Data centres and offices run modular UPS cabinets that draw on battery drawers when the mains fails. The cabinet's owner needs a slide-in battery module, two of which stand side by side on a shelf and make one 240 V string. Service staff change a module while the UPS keeps running. Two people lift it to the shelf and push it home, and nobody reaches behind it. Every few years a workshop opens it and renews the cells, which must be a common stock type sold by several suppliers.

The cabinet's charger is fixed: it floats each module at 136 to 138 V. The bay's 37-way drawer connector is fixed too. It has two tapered guide posts, and its pins all end in one plane. The UPS stops the current when it is told that a module is leaving. About 3,000 modules are needed a year. This is a mid-priced industrial product: cost matters, but safety and quick service come first.

| Need | Target or limit |
|---|---|
| Output | 120 V DC nominal; 3 kW for 5 min, ending at 100 V |
| Surroundings | 0 to 40 °C, indoors, IP20 |
| Bay | 204 mm wide, 120 mm high |
| Module connector | mounting face 584 mm behind the cabinet front; centre 61 mm left of the middle, 58.5 mm above the shelf |
| Connector misalignment | up to 1 mm any way, play in the bay included |
| Cabinet screws | two M6, 226 mm apart, 44 mm above the shelf |
| Front | at most 238 mm wide, 15 mm proud (door) |
| Mass | at most 37 kg |
| Push or pull by hand | at most 200 N |
| Transport, cells fitted | 3 g lengthwise |
| Live removal | earth parts last; 20 ms warning before the poles part, at 0.1 m/s |
| Insulation | both poles isolated from the case, up to 280 V to earth |
| Cell renewal | string divisible into sections under 80 V |
| Plastics around live metal | flame class V-0 |

# The design

**Ten blocks in a short bay**

The charger settles the chemistry. A float of 136 to 138 V is 13.6 to 13.8 V on each of ten 12 V sealed lead-acid blocks. A lithium pack would need its own management electronics, which these blocks do without. At the end of discharge, 3 kW at 100 V is 30 A. I take the common 9 Ah block, 152 x 65 x 94 mm and 2.8 kg. Ten hold 120 x 9 = 1,080 Wh nominal against the 250 Wh asked for, which leaves room for the poor yield at such a high rate.

The blocks weigh 28 kg, so the layout is mostly about them. Only 584 mm lies between the cabinet front and the connector's mounting face. Ten blocks standing across the drawer take 10 x 65 = 650 mm. Laid on their sides in pairs they take 5 x 152 = 760 mm. Three rows of three lengthwise with the tenth across take 456 + 65 = 521 mm, and that fits. The fuse and wiring get the space behind.

Blocks from several suppliers vary, so I allow 2% either way. Three abreast can then measure 198.9 mm. The tray is 202.5 mm wide outside, in 1.21 mm sheet with 0.5 mm film on each wall, which leaves 199.08 mm. That is tight, but the bay has only 1.5 mm left for sliding.

Lengthwise, 2% of 521 mm is over 10 mm each way. A fixed wall with foam would need more than 20 mm of useful spring. I prefer a rigid stop, pushed against the tenth block and then bolted. Its slots give 10.5 mm each way. Four M5 bolts tightened to 5.5 N m clamp with about 6 kN each; at a friction of 0.2 they hold 4.8 kN. A 3 g jolt on 28 kg is 0.82 kN.

Upward, the lid could press on the blocks through foam. Ten pads at 40 N would then push back with 400 N while someone starts small screws. Three separate bars carry nine of the pads instead, and a hook on the stop carries the tenth. Each bar needs only about 60 N at one end at a time, and the lid carries nothing. A pad of 20 x 40 mm at 50 kPa gives the 40 N, about 1.5 times a block's weight. If a jolt beats the foam, the steel flanges stop a block of nominal height after 2.5 mm, with its tabs still 12 mm below the lid's film.

**A front that a hand can pull**

A bow handle needs some 30 mm of finger room in front of the panel, and the door allows 15 mm. So the front is a pocket 25 mm deep with an upper and a lower lip, and it stands only 10 mm proud of the cabinet. Fingers have 19 mm behind the hem. With 200 N on the lip's lower edge, 20 mm below its top web, the stress is 200 x 20 / (200 x 1.21² / 6) = 82 MPa, provided the hem spreads the load across the width. Such soft steel yields from about 140 MPa. The pocket's back wall is also the front stop for the blocks.

The ears fold out of the tray's sides. Their slots are 8 mm wide and open outward, so they take up errors in the pitch of the cabinet screws. The ears end the travel. I add no latch, since two screws hold the module and staff have tools anyway.

**Mating blind, parting safely**

The bay leaves the tray 0.75 mm on each side. A rigid connector would make its pins do the aligning. Mine floats 1.25 mm each way: its ears have slots 8.5 mm wide round 6 mm shoulders, and the shoulders are 3.4 mm long under a 3 mm flange. The screws can be tight while the housing stays free. Two hat-shaped brackets hold it 11 mm inside the rear face.

Only three of the four large cavities and four of the 24 signal cavities are filled. The three large contacts are identical. Steps in the retainer set their depth, so earth stands 4 mm ahead of the poles. The signal contacts end 3 mm behind the poles. Two signal contacts are looped: the loop opens first on withdrawal and tells the UPS to drop the current. Two more carry a thermistor on a middle block. The live sockets lie 6 mm behind their mouths.

**Current, faults and heat**

The string starts and ends in the two rear rows, and no lead passes over a terminal. All power wire is 10 AWG. A 45 A fuse carries 30 A at two thirds of its rating. It is rated 500 V DC, above the 280 V of a charged string, and breaks 20 kA. If a block has about 17 milliohms, a short draws 120 / 0.17 = 0.7 kA. The fuse is bolted on two insulators 30 mm high.

The middle link parts at an insulated plug, which leaves five blocks a side. The same resistance wastes 0.17 x 30² = 153 W, or 46 kJ in five minutes, and 28 kg of blocks warm by about 2 K. Fans are not needed. The blocks can vent hydrogen, so ten groups of 5 mm holes pierce the lid.

**Making it**

Tray, lid, rear panel and bulkhead are turret punched and folded from galvanised DX51D. At 3,000 a year that avoids large press tools, and extruded collars with M3 threads replace loose nuts. The 1.21 mm gauge suits the countersinks, which are 0.9 mm deep. The front pull and the 1.52 mm stop are laser cut and folded. The round edges along the minus lead are coined in the flat blanks. Bars and brackets run to 9,000 and 6,000 a year, small enough pieces for progressive dies. Small half-sheared pegs place the welded pieces without fixtures.

Housing and retainer are moulded in PBT-GF30 V0, contacts are turned in phosphor bronze and silver plated, and float screws are cold headed. The films are die cut polycarbonate. Blocks, fuse, insulators, signal contacts, thermistor and fasteners are bought.

Studs and clinch nuts go into the bulkhead first, then bulkhead and pull are welded into the tray. Insulators, film and blocks follow, the outer blocks of each row first because they slide out under the inset rims. Then come the stop, the rear panel with its finished connector, the fuse and the wiring. The bars go in, and only then is the middle plug closed. The lid is last, because its skirts cover the bar screws.

**Check against the brief**

- Voltage: met, ten blocks in series. 3 kW for 5 min: to be tested, also at 0 and 40 °C.
- Bay: met, 202.5 x 117 mm. Connector place: met, 583.8, 61 and 58.5 mm, as the ears' 1.2 mm stay in front of the cabinet.
- Misalignment: the float covers it, 1.25 mm each way. The housing rests at the low end of its float, so the catch by the posts is to be tested.
- Cabinet screws: met, the 8 mm slots sit 44 mm up and their round ends are centred 225 mm apart, so M6 screws at 226 mm fit. Front: met, 236 mm wide and 10.2 mm proud.
- Mass: met, 33.6 kg.
- Hand force: to be tested. Sliding at a friction of 0.3 takes 99 N, and I allow 60 N for mating, so 159 N.
- 3 g: the bolts hold it; the thin front wall, the stop, the rails and their welds are to be tested.
- Live removal: earth parts last. The 3 mm lead gives 30 ms, of which the poles' lead-in and the end play can take about 8; to be tested with real pins.
- Insulation: sleeves, films and insulators are in place; to be tested on every module.
- Sections: met, 5 x 13.8 = 69 V.
- IP20: to be tested with the finger.
- V-0: met for housing, retainer and films. The ABS blocks, at each renewal too, and the insulators, sleeves and service plug are ordered to that class; the certificates are still to be seen, for the blocks from more than one supplier. Missed for the pads: a V-0 sponge that gives the same 50 kPa has still to be found, and the model has only a flame-retardant one.
- Cost at 3,000 a year: not costed.

The minus lead has no fuse and passes cut steel edges, where a single worn sleeve could start a fire. So the edges beside it are rounded to 0.4 mm, on the bulkhead's post and tie bridges and on the stop's web, and a second V-0 sleeve is drawn over the first. The model shows the two sleeves as one. Their fit under the cable ties is still to be tried. The lead still relies on its sleeves, and if both wear through, no fuse stops the fault. To close this, a second fuse must sit at the tenth block's minus tab; it isn't in the model yet.

Some weak spots stay open. A blown fuse shows only in the UPS's battery test; the buyer has still to say whether that runs often enough, or the fuse needs an indicator switch wired to spare signal cavities. The connector must not be pulled under load, so safety depends on the loop and the UPS, and the buyer has yet to confirm that the UPS stops the current within the 20 ms. Blocks 2% low squeeze their pads by only 16%, against 25% at nominal height, and are held more softly; a transport test with such blocks must show whether the pads have to be thicker.

design.py (build123d, millimetres) builds the pieces and their assembly, and ends with product, the parts list, where each made piece names the folder of its shop programs. Its other words: bodies: what moves as one, the first standing still; joins: how the copies of a body hold; joints: a tree, each at 0 in the pose drawn; order: each copy with the way it comes from, and how far; show: about six seconds of the product at work; stands: false if it is held, hung or bolted down; mounted: what a wall, door or bench holds; slack: loose by nature, but captive; part_of: the larger machine; yearly: how many are made in a year; spec: the ratings, loads, sizes and flows of such a product; tools: tool points with their payload; harnesses: wires and cables with their ends, holds and runs, cut to length. Part 1 of 2:

FILE: design.py
"""Slide-in UPS battery module: ten 12 V blocks in series, a fuse and a floating drawer connector in a steel case."""
from math import degrees, radians, tan

from build123d import *


# Case: y = 0 is the face of the ears
T, R = 1.21, 1.0  # galvanised sheet, inner bend radius
BEND = T + R
OVERALL_W, W, H, L = 236, 202.5, 117, 596
INNER_W, INNER_H = W - 2 * T, H - 2 * T
FIT = 0.1  # a side, between folded pieces that are screwed together
RELIEF, RELIEF_PAST = 1.5, 0.8  # slit beside a bend, and how far it runs past it
EAR_Z, EAR_R = 10, 6
SLOT_Z, SLOT_W, SLOT_DEEP, SLOT_R = 44, 8, 9.5, 2  # for the cabinet's M6 screws
SKIRT_Y, SKIRT_H = (22, 580), 13
JOGGLE_ANGLE, JOGGLE_Z = 12, 102.3  # the rim steps in so that the lid lies flush; slope eased for the brake
JOGGLE_FOOT = JOGGLE_Z - (T + FIT) / tan(radians(JOGGLE_ANGLE))
RIM_X, RIM_TOP = W / 2 - T - FIT, H - BEND - 0.3
LID_W = 201.5
LID_SCREW_Y, LID_SCREW_Z = (115, 280, 445, 563), 110
REAR_SCREW_Y, REAR_SCREW_Z = L - 7, (33, 89)
CSK_D, CSK_HOLE = 6, 4.2
CASE_HEAD_H, CASE_SCREW_L = 1, 5  # an undercut head, which ends inside the outer sheet
COLLAR_H = 1.2  # extruded and tapped
PEG_D, PEG_H, PEG_HOLE = 2, 0.6, 2.3  # half-shears that locate the spot-welded pieces
SIDE_PEGS = [(549, 33.5), (555, 58.5), (549, 83.5)]
VENT_D, VENT_PITCH, VENT_ROW = 5, 7.2, 6.3
VENT_HOLES = [((i - (n - 1) / 2) * VENT_PITCH, row * VENT_ROW) for row, n in ((-1, 3), (0, 2), (1, 3)) for i in range(n)]
COLUMN = 65.5
VENTS = [(i * COLUMN, 44 + j * 156) for j in range(3) for i in (-1, 0, 1)] + [(0, 548)]

PULL_PROUD, PULL_DEEP, LIP = 9, 25, 21
PULL_Y = PULL_DEEP - PULL_PROUD
HEM = 6
PULL_PEG_X, PULL_PEG_Y, PULL_SLOT = 70, 8, 6  # half-shears in the floor place the pull for welding
REAR_FLANGE = 14
PLUG_X, PLUG_Z = -61, H / 2
WINDOW_W, WINDOW_H, WINDOW_R = 36.6, 97, 5
BRACKET_PEGS = 50  # square pattern
OPENING_H = 67
NOTCH_W, NOTCH_DEEP = 16, 1  # clears the rib and end arm of the connector at full float
BRACKET_DEEP, BRACKET_IN, BRACKET_W, BRACKET_Y = 11, 38.8, 68, (20, 51)

# Blocks. Bars, stop and walls take blocks 2% over or under size.
BLOCK_L, BLOCK_W, BLOCK_H = 152, 65, 94  # 12 V 9 Ah block
TAB_W, TAB_T, TAB_X, TAB_Y, TAB_L, TAB_Z = 6.35, 0.8, 22.5, -66, 11, 98.5  # T2 tabs
FILM, FILM_R, LINER_H = 0.5, 1, 94
BLOCK_Z = T + FILM
ROWS = [PULL_Y + (j + 0.5) * BLOCK_L for j in range(3)]
SENSOR, SENSOR_AT = (6, 14, 3), (0, 452)  # thermistor on a block in the middle of the pack

# Hold-down bars: each pad, 50 kPa when squeezed by a quarter, presses with 1.5 times its block's weight; the flanges stop a lift at 2.5.
PAD_W, PAD_L, PAD_H, PAD_PITCH = 20, 40, 21, 58  # drawn free
PAD_TOP = BLOCK_Z + BLOCK_H + 0.75 * PAD_H
BAR_Y, BAR_W, BAR_H, BAR_TOP = (99, 232, 408), 25, 14.5, PAD_TOP + T
BAR_X, BAR_TAB, BAR_SCREW_Z = RIM_X - T - FIT, 11, 107  # screwed to the rims, under the lid's skirts
LANE_X, LANE_H = 78, 6  # the flanges step up at their ends, where the links pass

# Block stop: pushed against the tenth block after loading, then bolted down through its slots; at 5.5 N m the bolts hold 4.8 kN
STOP_T, STOP_R, STOP_Z, STOP_TRAVEL = 1.52, 1.5, (4, 90), 21
STOP_Y = PULL_Y + 3 * BLOCK_L + BLOCK_W
CHEEK_X, CHEEK_TOP_L, WING_X, WING_Y = 77.6, 8, 97.5, (-60, -10)
HOOK_X, HOOK_DEEP = (-12, 36), 25  # holds the tenth block down as a bar does, clear of the minus lead
BOLT_X, BOLT_Y, BOLT_PITCH, BOLT_HOLE, CLINCH_HOLE = 89.5, 502, 16, 5.5, 6.4  # M5

# Bulkhead: a saddle behind the blocks, with a rail for the stop on each side and a post for the leads
BULKHEAD_Y, BULKHEAD_TOP, BULKHEAD_FLOOR = (SIDE_PEGS[0][0] + PEG_D / 2, 581), 90, 2 * T
BULKHEAD_SLOT, BULKHEAD_SLOT_W = 8, 3
RAIL_X, RAIL_Y, RAIL_Z = 81.5, (486, 518), (36, 56)
RAIL_ROOT = RAIL_Z[1] - BEND - RELIEF_PAST
WING_ROOT = RAIL_Z[1] - STOP_R - RELIEF_PAST
POST_X, POST_W, POST_TOP = -24, 26, 88
POST_FOOT, POST_R = 12, 3
LEAD_EDGE, LEAD_X = 0.4, (-70, -14)  # cut edges along the unfused minus lead are rounded; where it passes over the stop
BRIDGE_L, BRIDGE_W, BRIDGE_H = 18, 4, 3  # for cable ties
POST_BRIDGES, FLOOR_BRIDGE = [(34, 0), (73, 90)], (-49, 570)  # height and turn; place
STUD_X, STUD_Y, STUD_L = -19, 572, 10
LINER_Y, LINER_SIDE_END = (PULL_Y + 0.5, BULKHEAD_Y[0] - 1.5), RAIL_Y[0] - 2
LID_LINER_W, LID_LINER_Y, LID_LINER_HOLE = 194, (PULL_Y + 2, L - REAR_FLANGE - 2), 26

# Drawer connector, 37 ways: x across, y up, z toward the bay from the back of its flange
FLANGE_W, FLANGE_H, FLANGE_T, FLANGE_R = 34, 67, 3, 2
LUG_W, LUG_H, FLOAT_PITCH = 20.6, 85, 80.4
FLOAT = 1.25  # each way
SWAY = round(degrees(FLOAT / FLOAT_PITCH), 2)
HEAD_D, HEAD_H, HEAD_R, DRIVE_W, DRIVE_DEEP = 13, 3, 0.8, 1.3, 1.5
SHOULDER_D, SHOULDER_L, FLOAT_THREAD, FLOAT_HOLE = 6, FLANGE_T + 0.4, 8, 4.3
POWER = [((i - 0.5) * 12.7 + side * 2.2, y) for side, y in ((-1, -13.2), (1, -25.3)) for i in range(2)]
AUX = [((i - 1 + side / 4) * 7.6, 20.1 + j * 6.7) for j, side in ((-1, -1), (0, 1), (1, -1)) for i in range(3)]
SIGNAL_Y, SIGNAL_W, SIGNAL_H, SIGNAL_R, SIGNAL_TOP = 1.3, 26.4, 14.6, 3.6, 11
SIGNAL = [((i - 2.5 - (-1) ** j / 4) * 3.8, SIGNAL_Y + (j - 1.5) * 3.3) for j in range(4) for i in range(6)]
# How far the sockets reach: earth makes first and breaks last, the signals make last, and the live poles lie 6 behind their mouths.
EARTH_NOSE, LIVE_NOSE, AUX_NOSE, SIGNAL_NOSE, END_PLAY = 14, 10, 12, 7, 0.15
# size 8, 12 and 20 cavities: places, heights of the mouth and the socket's nose, and diameters of mouth, entry and bore
POWER_CAVITIES = [(places, 16, nose, 6.2, 4.2, 6) for places, nose in ((POWER[:3], LIVE_NOSE), (POWER[3:], EARTH_NOSE))]
SMALL_CAVITIES = [(AUX, 14, AUX_NOSE, 4.2, 2.8, 3.7), (SIGNAL, SIGNAL_TOP, SIGNAL_NOSE, 2.4, 1.3, 2.1)]
CAVITIES = POWER_CAVITIES + SMALL_CAVITIES
TUBE_D, ROOT_R, EDGE_R = (9.5, 9.5, 6.2), 0.4, 0.25
GUIDE, GUIDE_R, GUIDE_WALL, GUIDE_TOP = [(9.6, 35), (14.3, 27), (14.3, 35)], 2.7, 1.6, 16
GUIDE_LEAD_IN = 0.7  # catches a post that comes 2.5 aside
DRAFT = 1
ARM_X, ARM_END, ARM_WINDOW, ARM_W, ARM_PITCH = 15.3, 31, 1.15, 8.5, 12.2  # the snap arms' windows
ARMS = [(side * ARM_X, top - i * ARM_PITCH, turn, ARM_W) for side, top, turn in ((1, 8.6, 0), (-1, 19.5, 180)) for i in range(3)]
ARMS += [(2.1, -ARM_END, -90, 3.5)]  # place, turn, width
ARM_T, ARM_L, ARM_TIP, ARM_TAPER, BARB, RIB_W = 1.2, 9.5, 2.5, 3, 0.7, 12
RETAINER_T, RETAINER_WALL, RETAINER_PLAY, SILO_D, SILO_L = 2.5, 1.3, 0.15, 8.8, 16
CONTACT_D, CONTACT_NOSE, CONTACT_TAIL, CONTACT_COLLAR_D, CONTACT_COLLAR_L = 5.5, EARTH_NOSE, 9.5, 6.7, 1.3
CONTACT_BORE, CRIMP_L, PEEP_D, PEEP_Z = 3.8, 7, 1.2, -3.5  # crimp barrel for 10 AWG, and its inspection hole
LAND_D, LAND_L, LEAD_IN, SOCKET_D, SOCKET_L = 3.4, 3, 0.5, 3.3, 12.5  # the tines' bored land grips a size 8 pin of 3.6
SLIT_W, SLIT_L = 0.6, 12
SIGNAL_D, SIGNAL_PIN, SIGNAL_BARREL_D, SIGNAL_TAIL = 2, 1, 1.4, 4  # size 20 socket

# Bolted fuse, BS 88 size ET, on two busbar insulators: x along the fuse
FUSE_D, FUSE_L, FUSE_CAP, FUSE_PITCH = 19, 46, 9, 63.5
FUSE_TAG_W, FUSE_TAG_T, FUSE_OVERALL, FUSE_HOLE = 12.7, 0.8, 77, 7
FUSE_X, FUSE_Y = 36, 567
INSULATOR_D, INSULATOR_H, INSULATOR_THREAD = 30, 30, 10.5
RING_T, WASHER_T, CONICAL_T = 0.8, 0.5, 1.5  # ring lug, wave washer and conical washer

UP = (Align.CENTER, Align.CENTER, Align.MIN)
DOWN = (Align.CENTER, Align.CENTER, Align.MAX)


def span(x, y, z, mode=Mode.ADD):
    """A box between three pairs of coordinates."""
    with Locations((sum(x) / 2, sum(y) / 2, sum(z) / 2)):
        return Box(abs(x[1] - x[0]), abs(y[1] - y[0]), abs(z[1] - z[0]), mode=mode)


def folded(plane, extent, *corners, t=T, r=R):
    """Sheet bent through the corners of its middle line, between two coordinates across the plane."""
    way = sum(plane.z_dir)
    with BuildPart() as strip:
        with BuildSketch(plane.offset(way * extent[0])):
            with BuildLine():
                FilletPolyline(*corners, radius=r + t / 2)
            trace(line_width=t)
        extrude(amount=way * (extent[1] - extent[0]), dir=plane.z_dir)
    return strip.part


def facing(at, way):
    return Location(Plane(at, z_dir=way))


def bore(d):
    """A hole through the sheet at each place; a place lies on the sheet and looks out of it."""
    Cylinder(d / 2, T, align=DOWN, mode=Mode.SUBTRACT)


def countersink():
    bore(CSK_HOLE)
    Cone(CSK_HOLE / 2, CSK_D / 2, (CSK_D - CSK_HOLE) / 2, align=DOWN, mode=Mode.SUBTRACT)


def m3_collar():
    Cylinder((3 + T) / 2, T + COLLAR_H, align=DOWN)
    Cylinder(3 / 2, T + COLLAR_H, align=DOWN, mode=Mode.SUBTRACT)


def half_shear():
    Cylinder(PEG_D / 2, T + PEG_H, align=DOWN)
    Cylinder(PEG_D / 2, PEG_H, align=DOWN, mode=Mode.SUBTRACT)


def tie_bridge():
    """A strip of the sheet, cut along both sides and raised."""
    foot, top = BRIDGE_L / 2, BRIDGE_L / 2 - BRIDGE_H
    with BuildPart() as bridge:
        with BuildSketch(Plane.XZ):
            line = [(-foot, 0), (-top, BRIDGE_H), (top, BRIDGE_H), (foot, 0)]
            Polygon(*[(x, z - T) for x, z in line], *line[::-1], align=None)
        extrude(amount=BRIDGE_W / 2, both=True)
        fillet(bridge.edges().filter_by(Axis.X).group_by(Axis.Z)[-1], LEAD_EDGE)
    return bridge.part


def round_topped(x, y, z, corner=0):
    """Upright sheet whose upper edges are rounded for a lead; with round corners, the rounding runs on down the sides."""
    with BuildPart() as sheet:
        span(x, y, z)
        if corner:
            fillet(sheet.edges().filter_by(Axis.Y).group_by(Axis.Z)[-1], corner)
        fillet(sheet.edges().filter_by(Axis.X).group_by(Axis.Z)[-1], LEAD_EDGE)
    return sheet.part


def make_tray():
    wall, rim, (y0, y1) = W / 2 - T / 2, RIM_X - T / 2, SKIRT_Y
    rim_root = JOGGLE_FOOT - 1
    with BuildPart() as tray:
        add(folded(Plane.XZ, (0, L), (0, T / 2), (wall, T / 2), (wall, H - T)))
        # joggled rim under the lid's skirt
        span((0, W), (y0, y1), (rim_root, H), Mode.SUBTRACT)
        for slit in ((y0 - RELIEF, y0), (y1, y1 + RELIEF)):
            span((0, W), slit, (rim_root - RELIEF_PAST, H), Mode.SUBTRACT)
        add(folded(Plane.XZ, SKIRT_Y, (wall, rim_root), (wall, JOGGLE_FOOT), (rim, JOGGLE_Z), (rim, RIM_TOP)))
        # ear
        span((0, W), (0, BEND), (EAR_Z, H), Mode.SUBTRACT)
        span((0, W), (0, BEND + RELIEF_PAST), (EAR_Z - RELIEF, EAR_Z), Mode.SUBTRACT)
        add(folded(Plane.XY, (EAR_Z, H - T), (wall, BEND + 1), (wall, T / 2), (OVERALL_W / 2, T / 2)))
        fillet(tray.edges().filter_by(Axis.Y).group_by(Axis.X)[-1], EAR_R)
        with BuildSketch(Plane.XZ):
            with Locations((OVERALL_W / 2, SLOT_Z)):
                SlotOverall(2 * SLOT_DEEP, SLOT_W)
        extrude(amount=-T, mode=Mode.SUBTRACT)
        fillet(tray.edges().filter_by(Axis.Y).group_by(Axis.X)[-1].sort_by(Axis.Z)[1:3], SLOT_R)
        with Locations(*[facing((RIM_X, y, LID_SCREW_Z), (1, 0, 0)) for y in LID_SCREW_Y]):
            m3_collar()
        with Locations(*[facing((W / 2, REAR_SCREW_Y, z), (1, 0, 0)) for z in REAR_SCREW_Z], *[facing((RIM_X, y, BAR_SCREW_Z), (1, 0, 0)) for y in BAR_Y]):
            countersink()
        with Locations(*[facing((W / 2, y, z), (1, 0, 0)) for y, z in SIDE_PEGS], facing((PULL_PEG_X, PULL_PEG_Y, 0), (0, 0, -1))):
            half_shear()
        mirror(about=Plane.YZ)
    return tray.part


def make_lid():
    y0, y1 = SKIRT_Y
    with BuildPart() as lid:
        span((0, LID_W / 2), (0, L), (-T, 0))
        span((W / 2 - BEND - RELIEF_PAST, W), (y0 - RELIEF, y1 + RELIEF), (-T, 0), Mode.SUBTRACT)
        add(folded(Plane.XZ, SKIRT_Y, (0, -T / 2), (W / 2 - T / 2, -T / 2), (W / 2 - T / 2, -SKIRT_H)))
        with Locations(*[facing((W / 2, y, LID_SCREW_Z - H), (1, 0, 0)) for y in LID_SCREW_Y]):
            countersink()
        mirror(about=Plane.YZ)
        with Locations(*VENTS), Locations(*VENT_HOLES):
            bore(VENT_D)
    return lid.part


PAN_X, PAN_Z = INNER_W / 2 - BEND, INNER_H / 2 - BEND  # where the bends of the end pieces begin


def pan_quarter(x, side, top):
    """A quarter of an end wall with its back on y = 0, and flanges toward -y."""
    with BuildPart() as pan:
        add(folded(Plane.XY, (0, PAN_Z), (0, -T / 2), (x - T / 2, -T / 2), (x - T / 2, -side)))
        add(folded(Plane.YZ, (0, x - BEND), (-T / 2, 0), (-T / 2, INNER_H / 2 - T / 2), (-top, INNER_H / 2 - T / 2)))
    return pan.part


HEM_X, HEM_Z = PAN_X + 0.5, INNER_H / 2 - LIP + BEND
LIP_END = HEM_Z + 0.3  # the lip is full width down to here; its hem passes between the sides


def make_front_pull():
    front, top = -PULL_DEEP, INNER_H / 2 - T / 2
    with BuildPart() as pull:
        add(pan_quarter(INNER_W / 2, PULL_DEEP, PULL_Y + 1))
        span((PAN_X, W), (front, front + T + 0.3), (LIP_END - 0.3, H), Mode.SUBTRACT)
        add(folded(Plane.YZ, (0, INNER_W / 2), (-PULL_Y - 0.5, top), (front + T / 2, top), (front + T / 2, LIP_END)))
        with BuildSketch(Plane.YZ):
            with BuildLine():
                down = Line((front + T / 2, LIP_END), (front + T / 2, HEM_Z))
                curl = JernArc(down @ 1, down % 1, R + T / 2, 180)
                PolarLine(curl @ 1, HEM, 90)
            trace(line_width=T)
        extrude(amount=HEM_X)
        with BuildSketch(Plane.XY.offset(INNER_H / 2)):
            with Locations((PULL_PEG_X, PULL_PEG_Y - PULL_Y)):
                SlotOverall(PULL_SLOT, PEG_HOLE)
        extrude(amount=-T, mode=Mode.SUBTRACT)
        mirror(about=Plane.YZ)
        mirror(about=Plane.XY)
    return pull.part


REAR_X = INNER_W / 2 - FIT
BRACKET_PEG_PLACES = [(i * BRACKET_PEGS / 2, j * BRACKET_PEGS / 2) for i in (-1, 1) for j in (-1, 1)]


def make_rear_panel():
    with BuildPart() as panel:
        add(pan_quarter(REAR_X, REAR_FLANGE, REAR_FLANGE))
        mirror(about=Plane.XY)
        with Locations(*[facing((REAR_X, REAR_SCREW_Y - L, z - H / 2), (1, 0, 0)) for z in REAR_SCREW_Z]):
            m3_collar()
        mirror(about=Plane.YZ)
        with BuildSketch(Plane.XZ):
            with Locations((PLUG_X, 0)):
                RectangleRounded(WINDOW_W, WINDOW_H, WINDOW_R)
        extrude(amount=T, mode=Mode.SUBTRACT)
        with Locations(*[facing((PLUG_X + x, 0, z), (0, 1, 0)) for x, z in BRACKET_PEG_PLACES]):
            half_shear()
    return panel.part


def make_connector_bracket():
    """A hat section for one end of the connector, which lies on z = 0; the feet lie against the rear panel."""
    side, foot = BRACKET_IN / 2 + T / 2, BRACKET_DEEP - T
    with BuildPart() as bracket:
        add(folded(Plane.XZ, BRACKET_Y, (0, -T / 2), (side, -T / 2), (side, foot - T / 2), (BRACKET_W / 2, foot - T / 2)))
        span((0, W), (0, OPENING_H / 2), (-T, R + RELIEF_PAST), Mode.SUBTRACT)
        span((0, NOTCH_W / 2), (0, OPENING_H / 2 + NOTCH_DEEP), (-T, 0), Mode.SUBTRACT)
        with Locations((BRACKET_PEGS / 2, BRACKET_PEGS / 2, foot)):
            bore(PEG_HOLE)
        mirror(about=Plane.YZ)
        with Locations((0, FLOAT_PITCH / 2)):
            bore(FLOAT_HOLE)
    return bracket.part


INSULATOR_X = [FUSE_X + side * FUSE_PITCH / 2 for side in (1, -1)]
BRIDGES = [Location(Plane((POST_X, BULKHEAD_Y[0] + T, z), x_dir=(1, 0, 0), z_dir=(0, 1, 0))) * Rot(0, 0, turn) for z, turn in POST_BRIDGES]
BRIDGES += [Pos(*FLOOR_BRIDGE, BULKHEAD_FLOOR)]


def make_bulkhead():
    side, floor, front = INNER_W / 2 - T / 2, BULKHEAD_FLOOR - T / 2, BULKHEAD_Y[0]
    with BuildPart() as bulkhead:
        add(folded(Plane.XZ, BULKHEAD_Y, (0, floor), (side, floor), (side, BULKHEAD_TOP)))
        # the rail slides in between the tray's half-shears, until the side's edge meets them
        span((side - T / 2, side + T / 2), (RAIL_Y[1], front), (RAIL_Z[0], RAIL_ROOT))
        add(folded(Plane.XZ, RAIL_Y, (side, RAIL_Z[0]), (side, RAIL_Z[1] - T / 2), (RAIL_X, RAIL_Z[1] - T / 2)))
        with Locations((side, front, SIDE_PEGS[1][1])):
            Box(T, 2 * BULKHEAD_SLOT, BULKHEAD_SLOT_W, mode=Mode.SUBTRACT)
        with Locations((BOLT_X, BOLT_Y, RAIL_Z[1])), GridLocations(0, BOLT_PITCH, 1, 2):
            bore(CLINCH_HOLE)
        mirror(about=Plane.YZ)
        with Locations((POST_X, front, floor)):
            Box(POST_W + 2 * RELIEF, 2 * (BEND + RELIEF_PAST), T, mode=Mode.SUBTRACT)
        add(folded(Plane.YZ, (POST_X - POST_W / 2, POST_X + POST_W / 2), (front + 2 * BEND, floor), (front + T / 2, floor), (front + T / 2, POST_FOOT)))
        add(round_topped((POST_X - POST_W / 2, POST_X + POST_W / 2), (front, front + T), (POST_FOOT, POST_TOP), POST_R))
        bridge = tie_bridge()
        with Locations(*BRIDGES):
            Box(BRIDGE_L, BRIDGE_W, T, align=DOWN, mode=Mode.SUBTRACT)
            add(bridge)
        with Locations(*[(x, FUSE_Y, BULKHEAD_FLOOR) for x in INSULATOR_X]):
            bore(6)
        with Locations((STUD_X, STUD_Y, BULKHEAD_FLOOR)):
            bore(4)
    return bulkhead.part


def make_block_stop():
    """A web behind the tenth block, whose face is y = 0, with a cheek and a slotted wing at each end of the block."""
    sheet = {"t": STOP_T, "r": STOP_R}
    web, cheek, wing, top = STOP_T / 2, CHEEK_X + STOP_T / 2, RAIL_Z[1] + STOP_T / 2, PAD_TOP + STOP_T / 2
    with BuildPart() as stop:
        add(folded(Plane.XY, STOP_Z, (0, web), (cheek, web), (cheek, WING_Y[0]), **sheet))
        span((0, W), (WING_Y[0], -CHEEK_TOP_L), (WING_ROOT, H), Mode.SUBTRACT)
        add(folded(Plane.XZ, WING_Y, (cheek, WING_ROOT), (cheek, wing), (WING_X, wing), **sheet))
        with BuildSketch(Plane.XY.offset(RAIL_Z[1])):
            with Locations((BOLT_X, sum(WING_Y) / 2)):
                SlotCenterToCenter(BOLT_PITCH + STOP_TRAVEL, BOLT_HOLE, rotation=90)
        extrude(amount=STOP_T, mode=Mode.SUBTRACT)
        mirror(about=Plane.YZ)
        # round the web's edge under the minus lead
        edge = (STOP_Z[1] - 2, STOP_Z[1])
        span(LEAD_X, (-1, 2 * STOP_T), edge, Mode.SUBTRACT)
        add(round_topped(LEAD_X, (0, STOP_T), edge))
        add(folded(Plane.YZ, HOOK_X, (web, STOP_Z[1]), (web, top), (web - HOOK_DEEP, top), (web - HOOK_DEEP, BAR_TOP - BAR_H), **sheet))
    return stop.part


def make_hold_down_bar():
    """A channel, open downward from z = 0, with a tapped tab at each end."""
    side, end = BAR_W / 2 - T / 2, BAR_X - T / 2
    with BuildPart() as bar:
        add(folded(Plane.YZ, (0, BAR_X - BEND), (0, -T / 2), (side, -T / 2), (side, -BAR_H)))
        span((LANE_X, W), (0, BAR_W), (-BAR_H, -LANE_H), Mode.SUBTRACT)
        add(folded(Plane.XZ, (0, BAR_W / 2 - BEND), (0, -T / 2), (end, -T / 2), (end, -BAR_TAB)))
        mirror(about=Plane.XZ)
        with Locations(facing((BAR_X, 0, BAR_SCREW_Z - BAR_TOP), (1, 0, 0))):
            m3_collar()
        mirror(about=Plane.YZ)
    return bar.part


LINER_TONGUE = CHEEK_X + 5  # half the width of the film under the tenth block


def make_tray_liner():
    side = INNER_W / 2 - FILM / 2
    with BuildPart() as liner:
        add(folded(Plane.XZ, (LINER_Y[0], LINER_SIDE_END), (-side, LINER_H), (-side, FILM / 2), (side, FILM / 2), (side, LINER_H), t=FILM, r=FILM_R))
        span((-LINER_TONGUE, LINER_TONGUE), (LINER_SIDE_END, LINER_Y[1]), (0, FILM))
    return liner.part


def make_lid_liner():
    with BuildPart() as liner:
        span((-LID_LINER_W / 2, LID_LINER_W / 2), LID_LINER_Y, (0, FILM))
        with Locations(*VENTS):
            Hole(LID_LINER_HOLE / 2)
    return liner.part


def make_top_pad():
    with BuildPart() as pad:
        Box(PAD_W, PAD_L, PAD_H, align=DOWN)
    return pad.part


def snap_arm(width, inside=None):
    """An arm whose inner face is x = 0; with `inside`, the room of the mould blade that forms its barb."""
    tip = -ARM_L - ARM_TIP
    with BuildPart() as arm:
        with BuildSketch(Plane.XZ):
            Polygon(*inside or [(0, 0), (-0.1, -ARM_L), (-BARB, -ARM_L), (-BARB + 0.01, -ARM_L - 0.5), (0.15, tip), (ARM_T - 0.2, tip), (ARM_T, 0)], align=None)
        extrude(amount=width, both=True)
        with BuildSketch(Plane.YZ):
            Trapezoid(width, -tip, 90 - ARM_TAPER, rotation=180, align=(Align.CENTER, Align.MIN))
        extrude(amount=width, both=True, mode=Mode.INTERSECT)
    return arm.part


ARM_PLACES = [(Location((x, y), turn), width) for x, y, turn, width in ARMS]


def bore_of(cavity):
    """The room of one contact, from the back of the flange up to the closed entry."""
    _, _, nose, _, _, d = cavity
    return Cone(d / 2 + 0.012 * nose, d / 2, nose + END_PLAY, align=UP, mode=Mode.PRIVATE)


def tube(d, top):
    """The tube round one cavity, rounded at its root and its tip."""
    tip, foot = d / 2 - (top - FLANGE_T) * tan(radians(1.5 * DRAFT)), d / 2 + 1.5 * ROOT_R
    with BuildPart() as solid:
        with BuildSketch(Plane.XZ) as half:
            Polygon((0, 0), (foot, 0), (foot, FLANGE_T), (d / 2, FLANGE_T), (tip, top), (0, top), align=None)
            fillet(half.vertices().sort_by_distance((d / 2, FLANGE_T))[0], ROOT_R)
            fillet(half.vertices().sort_by_distance((tip, top))[0], EDGE_R)
        revolve(axis=Axis.Z)
    return solid.part


def guides(r):
    with BuildSketch() as pair:
        with PolarLocations(0, 2):
            Polygon(*GUIDE, align=None)
        offset(amount=r)
    return pair.sketch


def make_connector_housing():
    with BuildPart() as housing:
        with BuildSketch() as flange:
            Rectangle(FLANGE_W, FLANGE_H)
            Rectangle(LUG_W, LUG_H)
            with PolarLocations(0, 2):
                Rectangle(FLANGE_W / 2, GUIDE[-1][1] + GUIDE_R, align=(Align.MIN, Align.MIN))
            *corners, under_guide, under_other = flange.vertices().sort_by(lambda v: v.X * v.Y)
            fillet([under_guide, under_other], GUIDE_R)
            fillet([flange.vertices().sort_by_distance(v)[0] for v in corners], FLANGE_R)
            with GridLocations(0, FLOAT_PITCH + LUG_W, 1, 2):  # open slots, in which it floats on the screws' shoulders
                SlotCenterToCenter(LUG_W, SHOULDER_D + 2 * FLOAT, rotation=90, mode=Mode.SUBTRACT)
        extrude(amount=FLANGE_T)
        # block round the signal cavities
        with BuildSketch(Plane.XY.offset(FLANGE_T)) as block:
            with Locations((0, SIGNAL_Y)):
                Rectangle(SIGNAL_W, SIGNAL_H)
            chamfer([v for v in block.vertices() if v.X * v.Y < 0], SIGNAL_R)
            fillet(block.vertices(), SIGNAL_R)
        extrude(amount=SIGNAL_TOP - FLANGE_T, taper=DRAFT)
        rims = housing.edges(Select.LAST).group_by(Axis.Z)
        fillet(rims[0] + rims[-1], EDGE_R)
        # guide sockets for the bay's tapered posts
        extrude(Pos(0, 0, FLANGE_T) * guides(GUIDE_R), GUIDE_TOP - FLANGE_T, taper=DRAFT)
        extrude(Pos(0, 0, GUIDE_TOP) * guides(GUIDE_R - GUIDE_WALL), FLANGE_T - GUIDE_TOP, taper=DRAFT, mode=Mode.SUBTRACT)
        chamfer(housing.edges(Select.LAST).group_by(Axis.Z)[-1], GUIDE_LEAD_IN)
        for (places, top, *_), d in zip(CAVITIES, TUBE_D):
            add([Pos(place) * tube(d, top) for place in places])
        for cavity in CAVITIES:
            places, top, _, mouth, entry, _ = cavity
            with Locations(*[(x, y, top) for x, y in places]):
                CounterSinkHole(entry / 2, mouth / 2, top, counter_sink_angle=90)
            add([Pos(place) * bore_of(cavity) for place in places], mode=Mode.SUBTRACT)
        # snap arms, each under its window, and a rib that locates the retainer
        for place, width in ARM_PLACES:
            add(place * snap_arm(width))
            with Locations(place):
                Box(ARM_WINDOW, width, FLANGE_T, align=(Align.MAX, Align.CENTER, Align.MIN), mode=Mode.SUBTRACT)
        span((-RIB_W / 2, RIB_W / 2), (ARM_END, ARM_END + ARM_T), (-RETAINER_T, 0))
    return housing.part


def retainer_bores():
    """The rooms of the size 8 sockets: each collar's step keeps the nose at the end of its cavity, and the silo carries the lead."""
    with BuildPart() as rooms:
        for places, _, nose, *_ in POWER_CAVITIES:
            with Locations(*places):
                Cone(CONTACT_D / 2 + 0.1, CONTACT_D / 2 + 0.25, SILO_L, align=DOWN)
                Cone(CONTACT_COLLAR_D / 2 + 0.1, CONTACT_COLLAR_D / 2 + 0.15, CONTACT_NOSE - nose + CONTACT_COLLAR_L + END_PLAY, align=DOWN)
    return rooms.part


def make_contact_retainer():
    x, y, rail = ARM_X - RETAINER_PLAY, ARM_END - RETAINER_PLAY, ARM_L - RETAINER_PLAY
    with BuildPart() as retainer:
        with BuildSketch():
            Rectangle(2 * x, 2 * y)
        extrude(amount=-rail, taper=0.6)
        # hollow it to a plate, a rail down each side and a stub for the end arm
        with BuildSketch(Plane.XY.offset(-RETAINER_T)):
            Rectangle(2 * (x - RETAINER_WALL), 4 * y)
            with Locations((ARMS[-1][0], -y)):
                Rectangle(ARMS[-1][3], 2 * RETAINER_WALL, mode=Mode.SUBTRACT)
        extrude(amount=-rail, taper=-0.6, mode=Mode.SUBTRACT)
        with Locations(*POWER):
            Cone(SILO_D / 2 - 0.2, SILO_D / 2, SILO_L, align=DOWN)
        add(retainer_bores(), mode=Mode.SUBTRACT)
        for places, *_, d in SMALL_CAVITIES:
            with Locations(*places):
                Cylinder(d / 2 - 0.3, RETAINER_T, align=DOWN, mode=Mode.SUBTRACT)
    return retainer.part


def drill_point(d):
    return d / 2 / tan(radians(59))


def make_socket_contact():
    land, relief, mouth = LAND_D / 2, CONTACT_BORE / 2, CONTACT_NOSE
    with BuildPart() as contact:
        with Locations((0, 0, -CONTACT_TAIL)):
            Cylinder(CONTACT_D / 2, CONTACT_TAIL + mouth, align=UP)
        Cylinder(CONTACT_COLLAR_D / 2, CONTACT_COLLAR_L, align=DOWN)
        with BuildSketch(Plane.XZ):
            cup, floor = CRIMP_L - CONTACT_TAIL, mouth - SOCKET_L
            Polygon((0, -CONTACT_TAIL), (relief, -CONTACT_TAIL), (relief, cup), (0, cup + drill_point(CONTACT_BORE)), align=None)
            Polygon((0, floor - drill_point(SOCKET_D)), (SOCKET_D / 2, floor), (SOCKET_D / 2, mouth), (0, mouth), align=None)
            Polygon((0, mouth - LAND_L), (land, mouth - LAND_L), (land, mouth - LEAD_IN), (land + LEAD_IN, mouth), (0, mouth), align=None)
            Polygon((0, mouth - SLIT_L), (relief, mouth - SLIT_L), (relief, mouth - LAND_L), (0, mouth - LAND_L), align=None)
        revolve(axis=Axis.Z, mode=Mode.SUBTRACT)
        with Locations((0, 0, mouth)), PolarLocations(0, 2, angular_range=180):  # four sprung tines
            Box(2 * CONTACT_D, SLIT_W, SLIT_L, align=DOWN, mode=Mode.SUBTRACT)
        with Locations(facing((0, 0, PEEP_Z), (1, 0, 0))):
            Cylinder(PEEP_D / 2, CONTACT_D, align=UP, mode=Mode.SUBTRACT)
    return contact.part


def make_float_screw():
    with BuildPart() as screw:
        with Locations((0, 0, SHOULDER_L)):
            Cylinder(HEAD_D / 2, HEAD_H, align=UP)
        fillet(screw.edges().sort_by(Axis.Z)[-1], HEAD_R)
        Cylinder(SHOULDER_D / 2, SHOULDER_L, align=UP)
        Cylinder(2, FLOAT_THREAD, align=DOWN)
        with Locations((0, 0, SHOULDER_L + HEAD_H)):
            Box(2 * HEAD_D, DRIVE_W, DRIVE_DEEP, align=DOWN, mode=Mode.SUBTRACT)
    return screw.part


# Bought parts

def make_battery_block():
    with BuildPart() as block:
        with BuildSketch():
            RectangleRounded(BLOCK_W, BLOCK_L, 3)
        extrude(amount=BLOCK_H)
        for x in (-TAB_X, TAB_X):  # minus, plus
            across = (x - TAB_W / 2, x + TAB_W / 2)
            span(across, (TAB_Y, TAB_Y + TAB_T), (BLOCK_H, TAB_Z))
            span(across, (TAB_Y, TAB_Y + TAB_L), (TAB_Z - TAB_T / 2, TAB_Z + TAB_T / 2))
    return block.part


def make_fuse():
    """Its tags lie on z = 0."""
    axis = FUSE_D / 2 + 0.3
    with BuildPart() as fuse:
        with Locations(facing((FUSE_L / 2, 0, axis), (1, 0, 0))):
            Cylinder(FUSE_D / 2 - 0.4, FUSE_L / 2, align=DOWN)
            Cylinder(FUSE_D / 2, FUSE_CAP, align=DOWN)
        across = (-FUSE_TAG_W / 2, FUSE_TAG_W / 2)
        span((FUSE_L / 2, FUSE_L / 2 + FUSE_TAG_T), across, (0, axis + FUSE_TAG_W / 2))
        span((FUSE_L / 2, FUSE_OVERALL / 2), across, (0, FUSE_TAG_T))
        with Locations((FUSE_PITCH / 2, 0)):
            Hole(FUSE_HOLE / 2)
        mirror(about=Plane.YZ)
    return fuse.part


def make_insulator():
    with BuildPart() as insulator:
        Cylinder(0.4 * INSULATOR_D, INSULATOR_H, align=UP)
        with BuildSketch(Plane.XY.offset(INSULATOR_H / 2)):
            RegularPolygon(INSULATOR_D / 2, 8)
        extrude(amount=0.2 * INSULATOR_H, both=True)
        with Locations((0, 0, 0), (0, 0, INSULATOR_H)):
            Cylinder(3, 2 * INSULATOR_THREAD, mode=Mode.SUBTRACT)
    return insulator.part


def make_signal_contact():
    with BuildPart() as contact:
        Cylinder(SIGNAL_D / 2, SIGNAL_NOSE, align=UP)
        Cylinder(SIGNAL_BARREL_D / 2, SIGNAL_TAIL, align=DOWN)
        with Locations((0, 0, SIGNAL_NOSE)):
            Hole(SIGNAL_PIN / 2, SIGNAL_NOSE - 1)
    return contact.part


def make_thermistor():
    with BuildPart() as thermistor:
        Box(*SENSOR, align=UP)
        fillet(thermistor.edges().filter_by(Axis.Z), 1.5)
    return thermistor.part


def cross_recess(z, size):
    with BuildPart(mode=Mode.PRIVATE) as recess:
        with PolarLocations(0, 2, angular_range=180):
            Box(size, size / 4, size / 2, align=DOWN)
        Cone(size / 6, size / 2, size / 2, align=DOWN, mode=Mode.INTERSECT)
    return Pos(0, 0, z) * recess.part


def make_case_screw():
    with BuildPart() as screw:
        Cylinder(1.5, CASE_SCREW_L, align=DOWN)
        Cone(CSK_D / 2 - CASE_HEAD_H, CSK_D / 2, CASE_HEAD_H, align=DOWN)
        add(cross_recess(0, 3), mode=Mode.SUBTRACT)
    return screw.part


def make_pan_screw(d, length, head_d, head_h):
    with BuildPart() as screw:
        Cylinder(head_d / 2, head_h, align=UP)
        fillet(screw.edges().sort_by(Axis.Z)[-1], head_h / 2)
        Cylinder(d / 2, length, align=DOWN)
        add(cross_recess(head_h, d), mode=Mode.SUBTRACT)
    return screw.part


def make_ring(d, outside, height):
    with BuildPart() as ring:
        Cylinder(outside / 2, height, align=UP)
        Hole(d / 2)
    return ring.part


def make_stud(d):
    with BuildPart() as stud:
        Cylinder(d / 2, STUD_L, align=UP)
    return stud.part


def make_flange_bolt():
    with BuildPart() as bolt:
        with BuildSketch():
            RegularPolygon(4, 6, major_radius=False)
        extrude(amount=5.4)
        Cylinder(5.9, 1, align=UP)
        with Locations((0, 0, 1)):
            Cone(5.9, 4, 1.5, align=UP)
        Cylinder(2.5, 10, align=DOWN)
    return bolt.part


def make_clinch_nut():
    with BuildPart() as nut:
        Cylinder(4.35, 2, align=UP)
        Cylinder(CLINCH_HOLE / 2, 0.9, align=DOWN)
        Hole(2.5)
    return nut.part


def make_lock_nut():
    with BuildPart() as nut:
        with BuildSketch():
            RegularPolygon(3.5, 6, major_radius=False)
        extrude(amount=3.2)
        Cylinder(3.3, 5, align=UP)
        Hole(2)
    return nut.part

# Places. The blocks stand in the order of the string, from plus to minus: both its ends are at the rear, and no lead passes over a terminal.
STRING = [(1, 2), (1, 1), (1, 0), (0, 0), (-1, 0), (-1, 1), (0, 1), (0, 2), (-1, 2)]  # column, row
BLOCKS = [Location((i * COLUMN, ROWS[j], BLOCK_Z), 180 * j) for i, j in STRING] + [Location((0, STOP_Y - BLOCK_W / 2, BLOCK_Z), -90)]
PADS = [Location((i * PAD_PITCH, y, PAD_TOP), 90) for y in BAR_Y for i in (-1, 0, 1)]
PADS += [Location((sum(HOOK_X) / 2, STOP_Y + (STOP_T - HOOK_DEEP) / 2, PAD_TOP), 90)]
BOLTS = [Pos(s * BOLT_X, BOLT_Y + j * BOLT_PITCH / 2, RAIL_Z[1]) for s in (1, -1) for j in (-1, 1)]
PLUG = Location(Plane((PLUG_X, L - BRACKET_DEEP, PLUG_Z), x_dir=(-1, 0, 0), z_dir=(0, 1, 0)))
CONTACTS = [PLUG * Pos(*POWER[i], nose - CONTACT_NOSE) for i, nose in ((2, LIVE_NOSE), (1, LIVE_NOSE), (3, EARTH_NOSE))]  # plus, minus, earth
SIGNALS = [PLUG * Pos(*SIGNAL[i]) for i in (23, 22, 20, 18)]  # two for the thermistor, two for the pilot loop
THERMISTOR = Pos(*SENSOR_AT, BLOCK_Z + BLOCK_H)
INSULATORS = [Pos(x, FUSE_Y, BULKHEAD_FLOOR) for x in INSULATOR_X]
TERMINALS = [place * Pos(0, 0, INSULATOR_H + FUSE_TAG_T) for place in INSULATORS]
STUD = Pos(STUD_X, STUD_Y, BULKHEAD_FLOOR)
LID_SCREWS = [facing((s * W / 2, y, LID_SCREW_Z), (s, 0, 0)) for s in (1, -1) for y in LID_SCREW_Y]
REAR_SCREWS = [facing((s * W / 2, REAR_SCREW_Y, z), (s, 0, 0)) for s in (1, -1) for z in REAR_SCREW_Z]
BAR_SCREWS = [facing((s * RIM_X, y, BAR_SCREW_Z), (s, 0, 0)) for s in (1, -1) for y in BAR_Y]

if __name__ == "__main__":
    block, pad, bar, contact = make_battery_block(), make_top_pad(), make_hold_down_bar(), make_socket_contact()
    case_screw, float_screw, nut = make_case_screw(), make_float_screw(), make_lock_nut()
    assembly = Compound(children=[
        Location() * make_tray(),  # Tray-1
        Pos(0, PULL_Y, H / 2) * make_front_pull(),  # Front pull-1
        Location() * make_bulkhead(),  # Bulkhead-1
        Pos(0, L, H / 2) * make_rear_panel(),  # Rear panel-1
        Pos(0, 0, H) * make_lid(),  # Lid-1
        *[place * case_screw for place in REAR_SCREWS + LID_SCREWS + BAR_SCREWS],  # Case screw
        *[PLUG * Rot(0, 0, turn) * make_connector_bracket() for turn in (0, 180)],  # Connector bracket
        PLUG * make_connector_housing(),  # Connector housing-1
        PLUG * make_contact_retainer(),  # Contact retainer-1
        *[place * contact for place in CONTACTS],  # Socket contact
        *[place * make_signal_contact() for place in SIGNALS],  # Signal contact
        *[PLUG * Location((0, s * FLOAT_PITCH / 2), 90) * float_screw for s in (1, -1)],  # Float screw
        Pos(0, 0, T) * make_tray_liner(),  # Tray liner-1
        Pos(0, 0, H - T - FILM) * make_lid_liner(),  # Lid liner-1
        *[place * block for place in BLOCKS],  # Battery block
        THERMISTOR * make_thermistor(),  # Thermistor-1
        *[Pos(0, y, BAR_TOP) * bar for y in BAR_Y],  # Hold-down bar
        *[place * pad for place in PADS],  # Top pad
        Pos(0, STOP_Y, 0) * make_block_stop(),  # Block stop-1
        *[place * Pos(0, 0, STOP_T) * make_flange_bolt() for place in BOLTS],  # Stop bolt
        *[place * Pos(0, 0, -T) * Rot(180, 0, 0) * make_clinch_nut() for place in BOLTS],  # Clinch nut
        *[place * Pos(0, 0, -T) * make_stud(6) for place in INSULATORS],  # Insulator stud
        *[place * make_insulator() for place in INSULATORS],  # Insulator
        Pos(FUSE_X, FUSE_Y, BULKHEAD_FLOOR + INSULATOR_H) * make_fuse(),  # Fuse-1
        *[place * Pos(0, 0, RING_T) * make_ring(6.4, 14, CONICAL_T) for place in TERMINALS],  # Conical washer
        *[place * Pos(0, 0, RING_T + CONICAL_T) * make_pan_screw(6, 12, 12, 4.6) for place in TERMINALS],  # Terminal screw
        STUD * Pos(0, 0, -T) * make_stud(4),  # Earth stud-1
        STUD * Pos(0, 0, RING_T) * make_ring(4.3, 9, WASHER_T),  # Spring washer-1
        STUD * Pos(0, 0, RING_T + WASHER_T) * nut,  # Lock nut-1
        *[PLUG * Pos(0, s * FLOAT_PITCH / 2, -T) * Rot(180, 0, 0) * nut for s in (1, -1)],  # Lock nut
    ])


def copies(name, first, last):
    return [f"{name}-{n}" for n in range(first, last + 1)]


def made(folder, material, finish, **more):
    return {"folder": folder, "material": material, "finish": finish, **more}


def put(names, way, travel):
    return {"put": [names] if isinstance(names, str) else names, "from": way, "travel": travel}


STEEL, PBT, SILVER = "galvanised steel DX51D", "PBT-GF30 V0", "zinc steel"
ABOVE, BELOW, FRONT, REAR, RIGHT, LEFT = (0, 0, 1), (0, 0, -1), (0, -1, 0), (0, 1, 0), (1, 0, 0), (-1, 0, 0)
AMPS, WIRE_D, WIRE_Z = 30, 5.3, BLOCK_Z + TAB_Z
LYING_Z, LANE = BLOCK_Z + BLOCK_H + 3.3, COLUMN + TAB_X
PLUS, MINUS = 1, -1


def on_block(n, x, y, z=TAB_Z):
    return tuple((BLOCKS[n - 1] * Pos(x, y, z)).position)


def tab(n, pole):
    at, block = on_block(n, pole * TAB_X, TAB_Y + TAB_L), BLOCKS[n - 1]
    return {"on": f"Battery block-{n}", "by": "spade 6.3", "at": at, "out": tuple(block.y_axis.direction), "row": tuple(block.x_axis.direction)}


def barrel(copy, place, tail):
    """A lead is threaded through the retainer and crimped into its socket, which is then drawn back into the retainer."""
    return {"on": "Contact retainer-1", "drawn": copy, "by": "crimp contact", "at": tuple((place * Pos(0, 0, -tail)).position), "out": FRONT, "after": copy}


def socket(n):
    return barrel(f"Socket contact-{n}", CONTACTS[n - 1], CONTACT_TAIL)


def signal(n):
    return barrel(f"Signal contact-{n}", SIGNALS[n - 1], SIGNAL_TAIL)


def lug(on, size, place, out):
    return {"on": on, "by": f"ring {size}", "at": tuple(place.position), "out": out, "row": tuple(place.z_axis.direction)}


def service_plug(out, mate):
    """The middle link parts at an insulated plug, which is closed last and opened first: it leaves two halves of 60 V."""
    return {"by": "Powerpole 1", "at": (-LANE, PULL_Y + BLOCK_L, WIRE_Z), "out": out, "mates": mate, "after": "Case screw-18"}


def taped(n, x, y, along=REAR, z=LYING_Z):
    return {"by": "tape", "on": f"Battery block-{n}", "at": (x, y, z), "along": along}


def tied(n):
    return {"tie": "Bulkhead-1", "at": tuple((BRIDGES[n] * Pos(0, 0, BRIDGE_H + WIRE_D / 2 + 0.2)).position), "along": tuple(BRIDGES[n].x_axis.direction)}


def wire(name, a, b, way, kind="AWG10 silicone black", amps=AMPS, net=None, run=None, **holds):
    return {"name": name, "after": "Fuse-1", "ends": {"a": a, "b": b}, "holds": holds, "runs": [{"via": ["a", *way, "b"], **(run or {})}],
            "wires": [[net or name, "a.1", "b.1", kind, amps]]}


def link(n, way, **holds):
    return wire(f"Link {n}", tab(n, MINUS), tab(n + 1, PLUS), way, **holds)


RED, SENSE, SENSE_Z = "AWG10 silicone red", "AWG26 PTFE white", BLOCK_Z + BLOCK_H + 1.5
SLEEVED = {"cover": "sleeve"}  # every lead that passes under a bar or over the post
harnesses = [
    *[link(n, [74, *[on_block(n, x - COLUMN / 2, y) for x, y in ((14, -26), (10, -17), (0, -13), (-10, -17), (-14, -26))]], run={"dressed": True}) for n in (3, 4, 6, 8)],
    *[link(n, [185, on_block(n, -7, -27), on_block(n, 8, -BLOCK_L / 2), on_block(n + 1, 7, -27)]) for n in (1, 7)],
    link(2, [133, "t", 112], run=SLEEVED, t=taped(3, LANE, ROWS[0] + 65)),
    wire("Link 5 front", tab(5, MINUS), service_plug(FRONT, "Link 5 rear.a"), [31, "t", 76], net="Link 5", run=SLEEVED, t=taped(5, -LANE, BAR_Y[0] - 20)),
    wire("Link 5 rear", service_plug(REAR, "Link 5 front.b"), tab(6, PLUS), [71, "t", 36], net="Link 5", run=SLEEVED, t=taped(6, -LANE, BAR_Y[1] + 20)),
    link(9, [79, "t", 132, (-62, 455, WIRE_Z), (-30, 455, WIRE_Z), (-22, 472, WIRE_Z)], run=SLEEVED, t=taped(9, -LANE, BAR_Y[2] + 20)),
    wire("String plus", tab(1, PLUS), lug("Fuse-1", "M6", TERMINALS[0], (0.8, 0.6, 0)), [104, "t", 177, (LANE, STOP_Y + 10, WIRE_Z - 5), (LANE, FUSE_Y + 10, 60)], RED,
         run={"cover": "red sleeve"}, t=taped(1, LANE, ROWS[2] + 60)),
    wire("Fused plus", lug("Fuse-1", "M6", TERMINALS[1], (-0.9, -0.44, 0)), socket(1), [20, "t", 44], RED, t=tied(0)),
    # no fuse guards this lead: it wears two V-0 sleeves, one over the other, drawn as one
    wire("Minus", tab(10, MINUS), socket(2), [68, (POST_X, STOP_Y + 6, WIRE_Z), "t", 68, (PLUG_X + 10, BULKHEAD_Y[0] + 4, 50)], run=SLEEVED, t=tied(1)),
    wire("PE", lug("Earth stud-1", "M4", STUD, (-0.98, -0.17, 0)), socket(3), [19, "t", 90, (-75, 572, 9), (-90, 566, 20), (-83, 556, 32)], "AWG10 silicone green-yellow", 0, t=tied(2)),
    # the loop opens before the poles part, so that the UPS drops the current; closed, it reports the module as seated
    wire("Pilot", signal(3), signal(4), [36], SENSE, 0.02),
    {"name": "Thermistor", "after": "Fuse-1",
     "ends": {"ntc": {"on": "Thermistor-1", "by": "lead", "at": tuple((THERMISTOR * Pos(0, SENSOR[1] / 2, SENSOR[2] / 2)).position), "out": REAR, "row": RIGHT, "pitch": 1.5},
              "a": signal(1), "b": signal(2)},
     "holds": {"t1": taped(10, -35, STOP_Y - BLOCK_W / 2, LEFT, SENSE_Z), "t2": taped(10, -68, STOP_Y - BLOCK_W / 2, LEFT, SENSE_Z),
               "y": {"at": (PLUG_X - 9, FUSE_Y - 4, PLUG_Z + 8), "along": REAR}},
     "runs": [{"via": ["ntc", 75, (-3, 495, SENSE_Z), "t1", 34, "t2", 90, (-LANE, STOP_Y - 12, SENSE_Z), (-LANE + 4, STOP_Y + 15, 80), "y"], "cover": "sleeve"},
              ["y", 19, "a"], ["y", 19, "b"]],
     "wires": [["NTC", "ntc.1", "a.1", SENSE, 0.001], ["NTC return", "ntc.2", "b.1", SENSE, 0.001]]},
]

product = {
    "name": "UPS battery module, 120 V 9 Ah",
    "yearly": 3000,
    "part_of": "modular UPS cabinet",
    "stands": False, "mounted": ["Tray-1"],  # on the cabinet's shelf, screwed through its ears
    "pieces": {
        "Tray": made("tray", STEEL, SILVER),
        "Front pull": made("front_pull", STEEL, SILVER),
        "Bulkhead": made("bulkhead", STEEL, SILVER),
        "Block stop": made("block_stop", STEEL, SILVER),
        "Hold-down bar": made("hold_down_bar", STEEL, SILVER),
        "Rear panel": made("rear_panel", STEEL, SILVER),
        "Lid": made("lid", STEEL, SILVER),
        "Connector bracket": made("connector_bracket", STEEL, SILVER),
        "Connector housing": made("connector_housing", PBT, "#26242e plastic"),
        "Contact retainer": made("contact_retainer", PBT, "#26242e plastic"),
        "Socket contact": made("socket_contact", "phosphor bronze", "silver"),
        "Float screw": made("float_screw", "cold-heading steel C10C", SILVER),
        "Tray liner": made("tray_liner", "PC V0", "black plastic", flexible=True),
        "Lid liner": made("lid_liner", "PC V0", "black plastic", flexible=True),
        "Top pad": made("top_pad", "foam", "dark grey foam"),  # flame-retardant EPDM sponge
        "Battery block": {"bought": "VRLA battery 12 V 9 Ah, 152 x 65 x 94, T2 tabs, V-0 case", "material": "ABS", "finish": "dark grey plastic", "grams": 2800},
        "Fuse": {"bought": "fuse BS 88 ET 45 A 500 V DC 20 kA, bolted tags", "material": "ceramic, plated copper caps", "finish": "white ceramic", "grams": 45},
        "Insulator": {"bought": "busbar insulator 30 high M6, V-0", "material": "BMC with brass inserts", "finish": "red plastic", "grams": 33.4,
                      "threads": [{"male": False, "d": 6, "pitch": 1, "from": [0, 0, z], "to": [0, 0, z + way * INSULATOR_THREAD]} for z, way in ((0, 1), (INSULATOR_H, -1))]},
        "Signal contact": {"bought": "crimp socket contact size 20, gold plated", "material": "copper alloy", "finish": "gold", "grams": 0.2},
        "Thermistor": {"bought": "NTC thermistor 10 kOhm, insulated surface probe with leads", "material": "epoxy", "finish": "black plastic", "grams": 1},
        "Case screw": {"bought": "countersunk screw M3x5, undercut head, cross recess", "material": "steel", "finish": "zinc steel", "grams": 0.4,
                       "threads": [{"male": True, "d": 3, "pitch": 0.5, "from": [0, 0, -CASE_HEAD_H], "to": [0, 0, -CASE_SCREW_L]}]},
        "Stop bolt": {"bought": "hex flange bolt M5 x 10, class 8.8, zinc plated, DIN 6921", "material": "steel, class 8.8", "finish": "zinc steel", "grams": 4.2,
                      "threads": [{"male": True, "d": 5, "pitch": 0.8, "from": [0, 0, -1.6], "to": [0, 0, -10]}]},
        "Clinch nut": {"bought": "CLINCH M5"},
        "Insulator stud": {"bought": "STUD M6x10"},
        "Terminal screw": {"bought": "ISO7045 M6x12"},
        "Conical washer": {"bought": "conical spring washer DIN 6796 M6", "material": "spring steel", "finish": "zinc steel", "grams": 1.4},
        "Spring washer": {"bought": "DIN137 M4"},
        "Earth stud": {"bought": "STUD M4x10"},
        "Lock nut": {"bought": "ISO10511 M4"},
    },
    "bodies": {"case": ["Tray-1"], "connector": ["Connector housing-1", "Contact retainer-1", *copies("Socket contact", 1, 3), *copies("Signal contact", 1, 4)]},
    # The connector lies loose but captive under its two screws, so that the bay's guide posts can bring it into line.
    "joints": [{"name": "float", "type": "hinge", "slack": True, "on": "case", "moves": "connector",
                "at": tuple((PLUG * Pos(0, -FLOAT_PITCH / 2)).position), "axis": REAR, "range": [-SWAY, SWAY]}],
    "show": [{"move": {"float": angle}, "seconds": 2} for angle in (SWAY, -SWAY, 0)],
    "joins": [
        ["Front pull-1", "Tray-1", "weld"], ["Bulkhead-1", "Tray-1", "weld"],  # spot welds, along the rails too
        *[[bracket, "Rear panel-1", "weld"] for bracket in copies("Connector bracket", 1, 2)],
        *[[part, "Bulkhead-1", "press"] for part in ["Earth stud-1", *copies("Insulator stud", 1, 2), *copies("Clinch nut", 1, 4)]],
        ["Contact retainer-1", "Connector housing-1", "snap"],
        # films, pads and thermistor are stuck on with transfer tape
        ["Tray liner-1", "Tray-1", "glue"], ["Lid liner-1", "Lid-1", "glue"], ["Thermistor-1", "Battery block-8", "glue"],
        *[[f"Top pad-{n + 1}", f"Hold-down bar-{n // 3 + 1}", "glue"] for n in range(9)], ["Top pad-10", "Block stop-1", "glue"],
    ],
    "spec": {"volts": 120, "amps": AMPS, "watts": 120 * AMPS, "ka": 0.7, "watts_lost": 165, "ip": 20, "celsius": [0, 40],
             "size": [OVERALL_W, 610, H], "grams": 33610,
             "mates": [["Connector housing-1", "drawer connector 37"], ["Tray-1", "cabinet bay 3U"]],
             "swap": {"pull": FRONT, "grip": "Front pull-1", "release": "ear screws", "live": True, "tools": True},
             "loads": [{"on": "Front pull-1", "newtons": 200, "way": FRONT, "at": (0, -PULL_PROUD, H - LIP / 2)},
                       {"on": "Connector housing-1", "newtons": 60, "way": FRONT, "at": tuple(PLUG.position)}]},  # pulling out; mating
    "harnesses": harnesses,
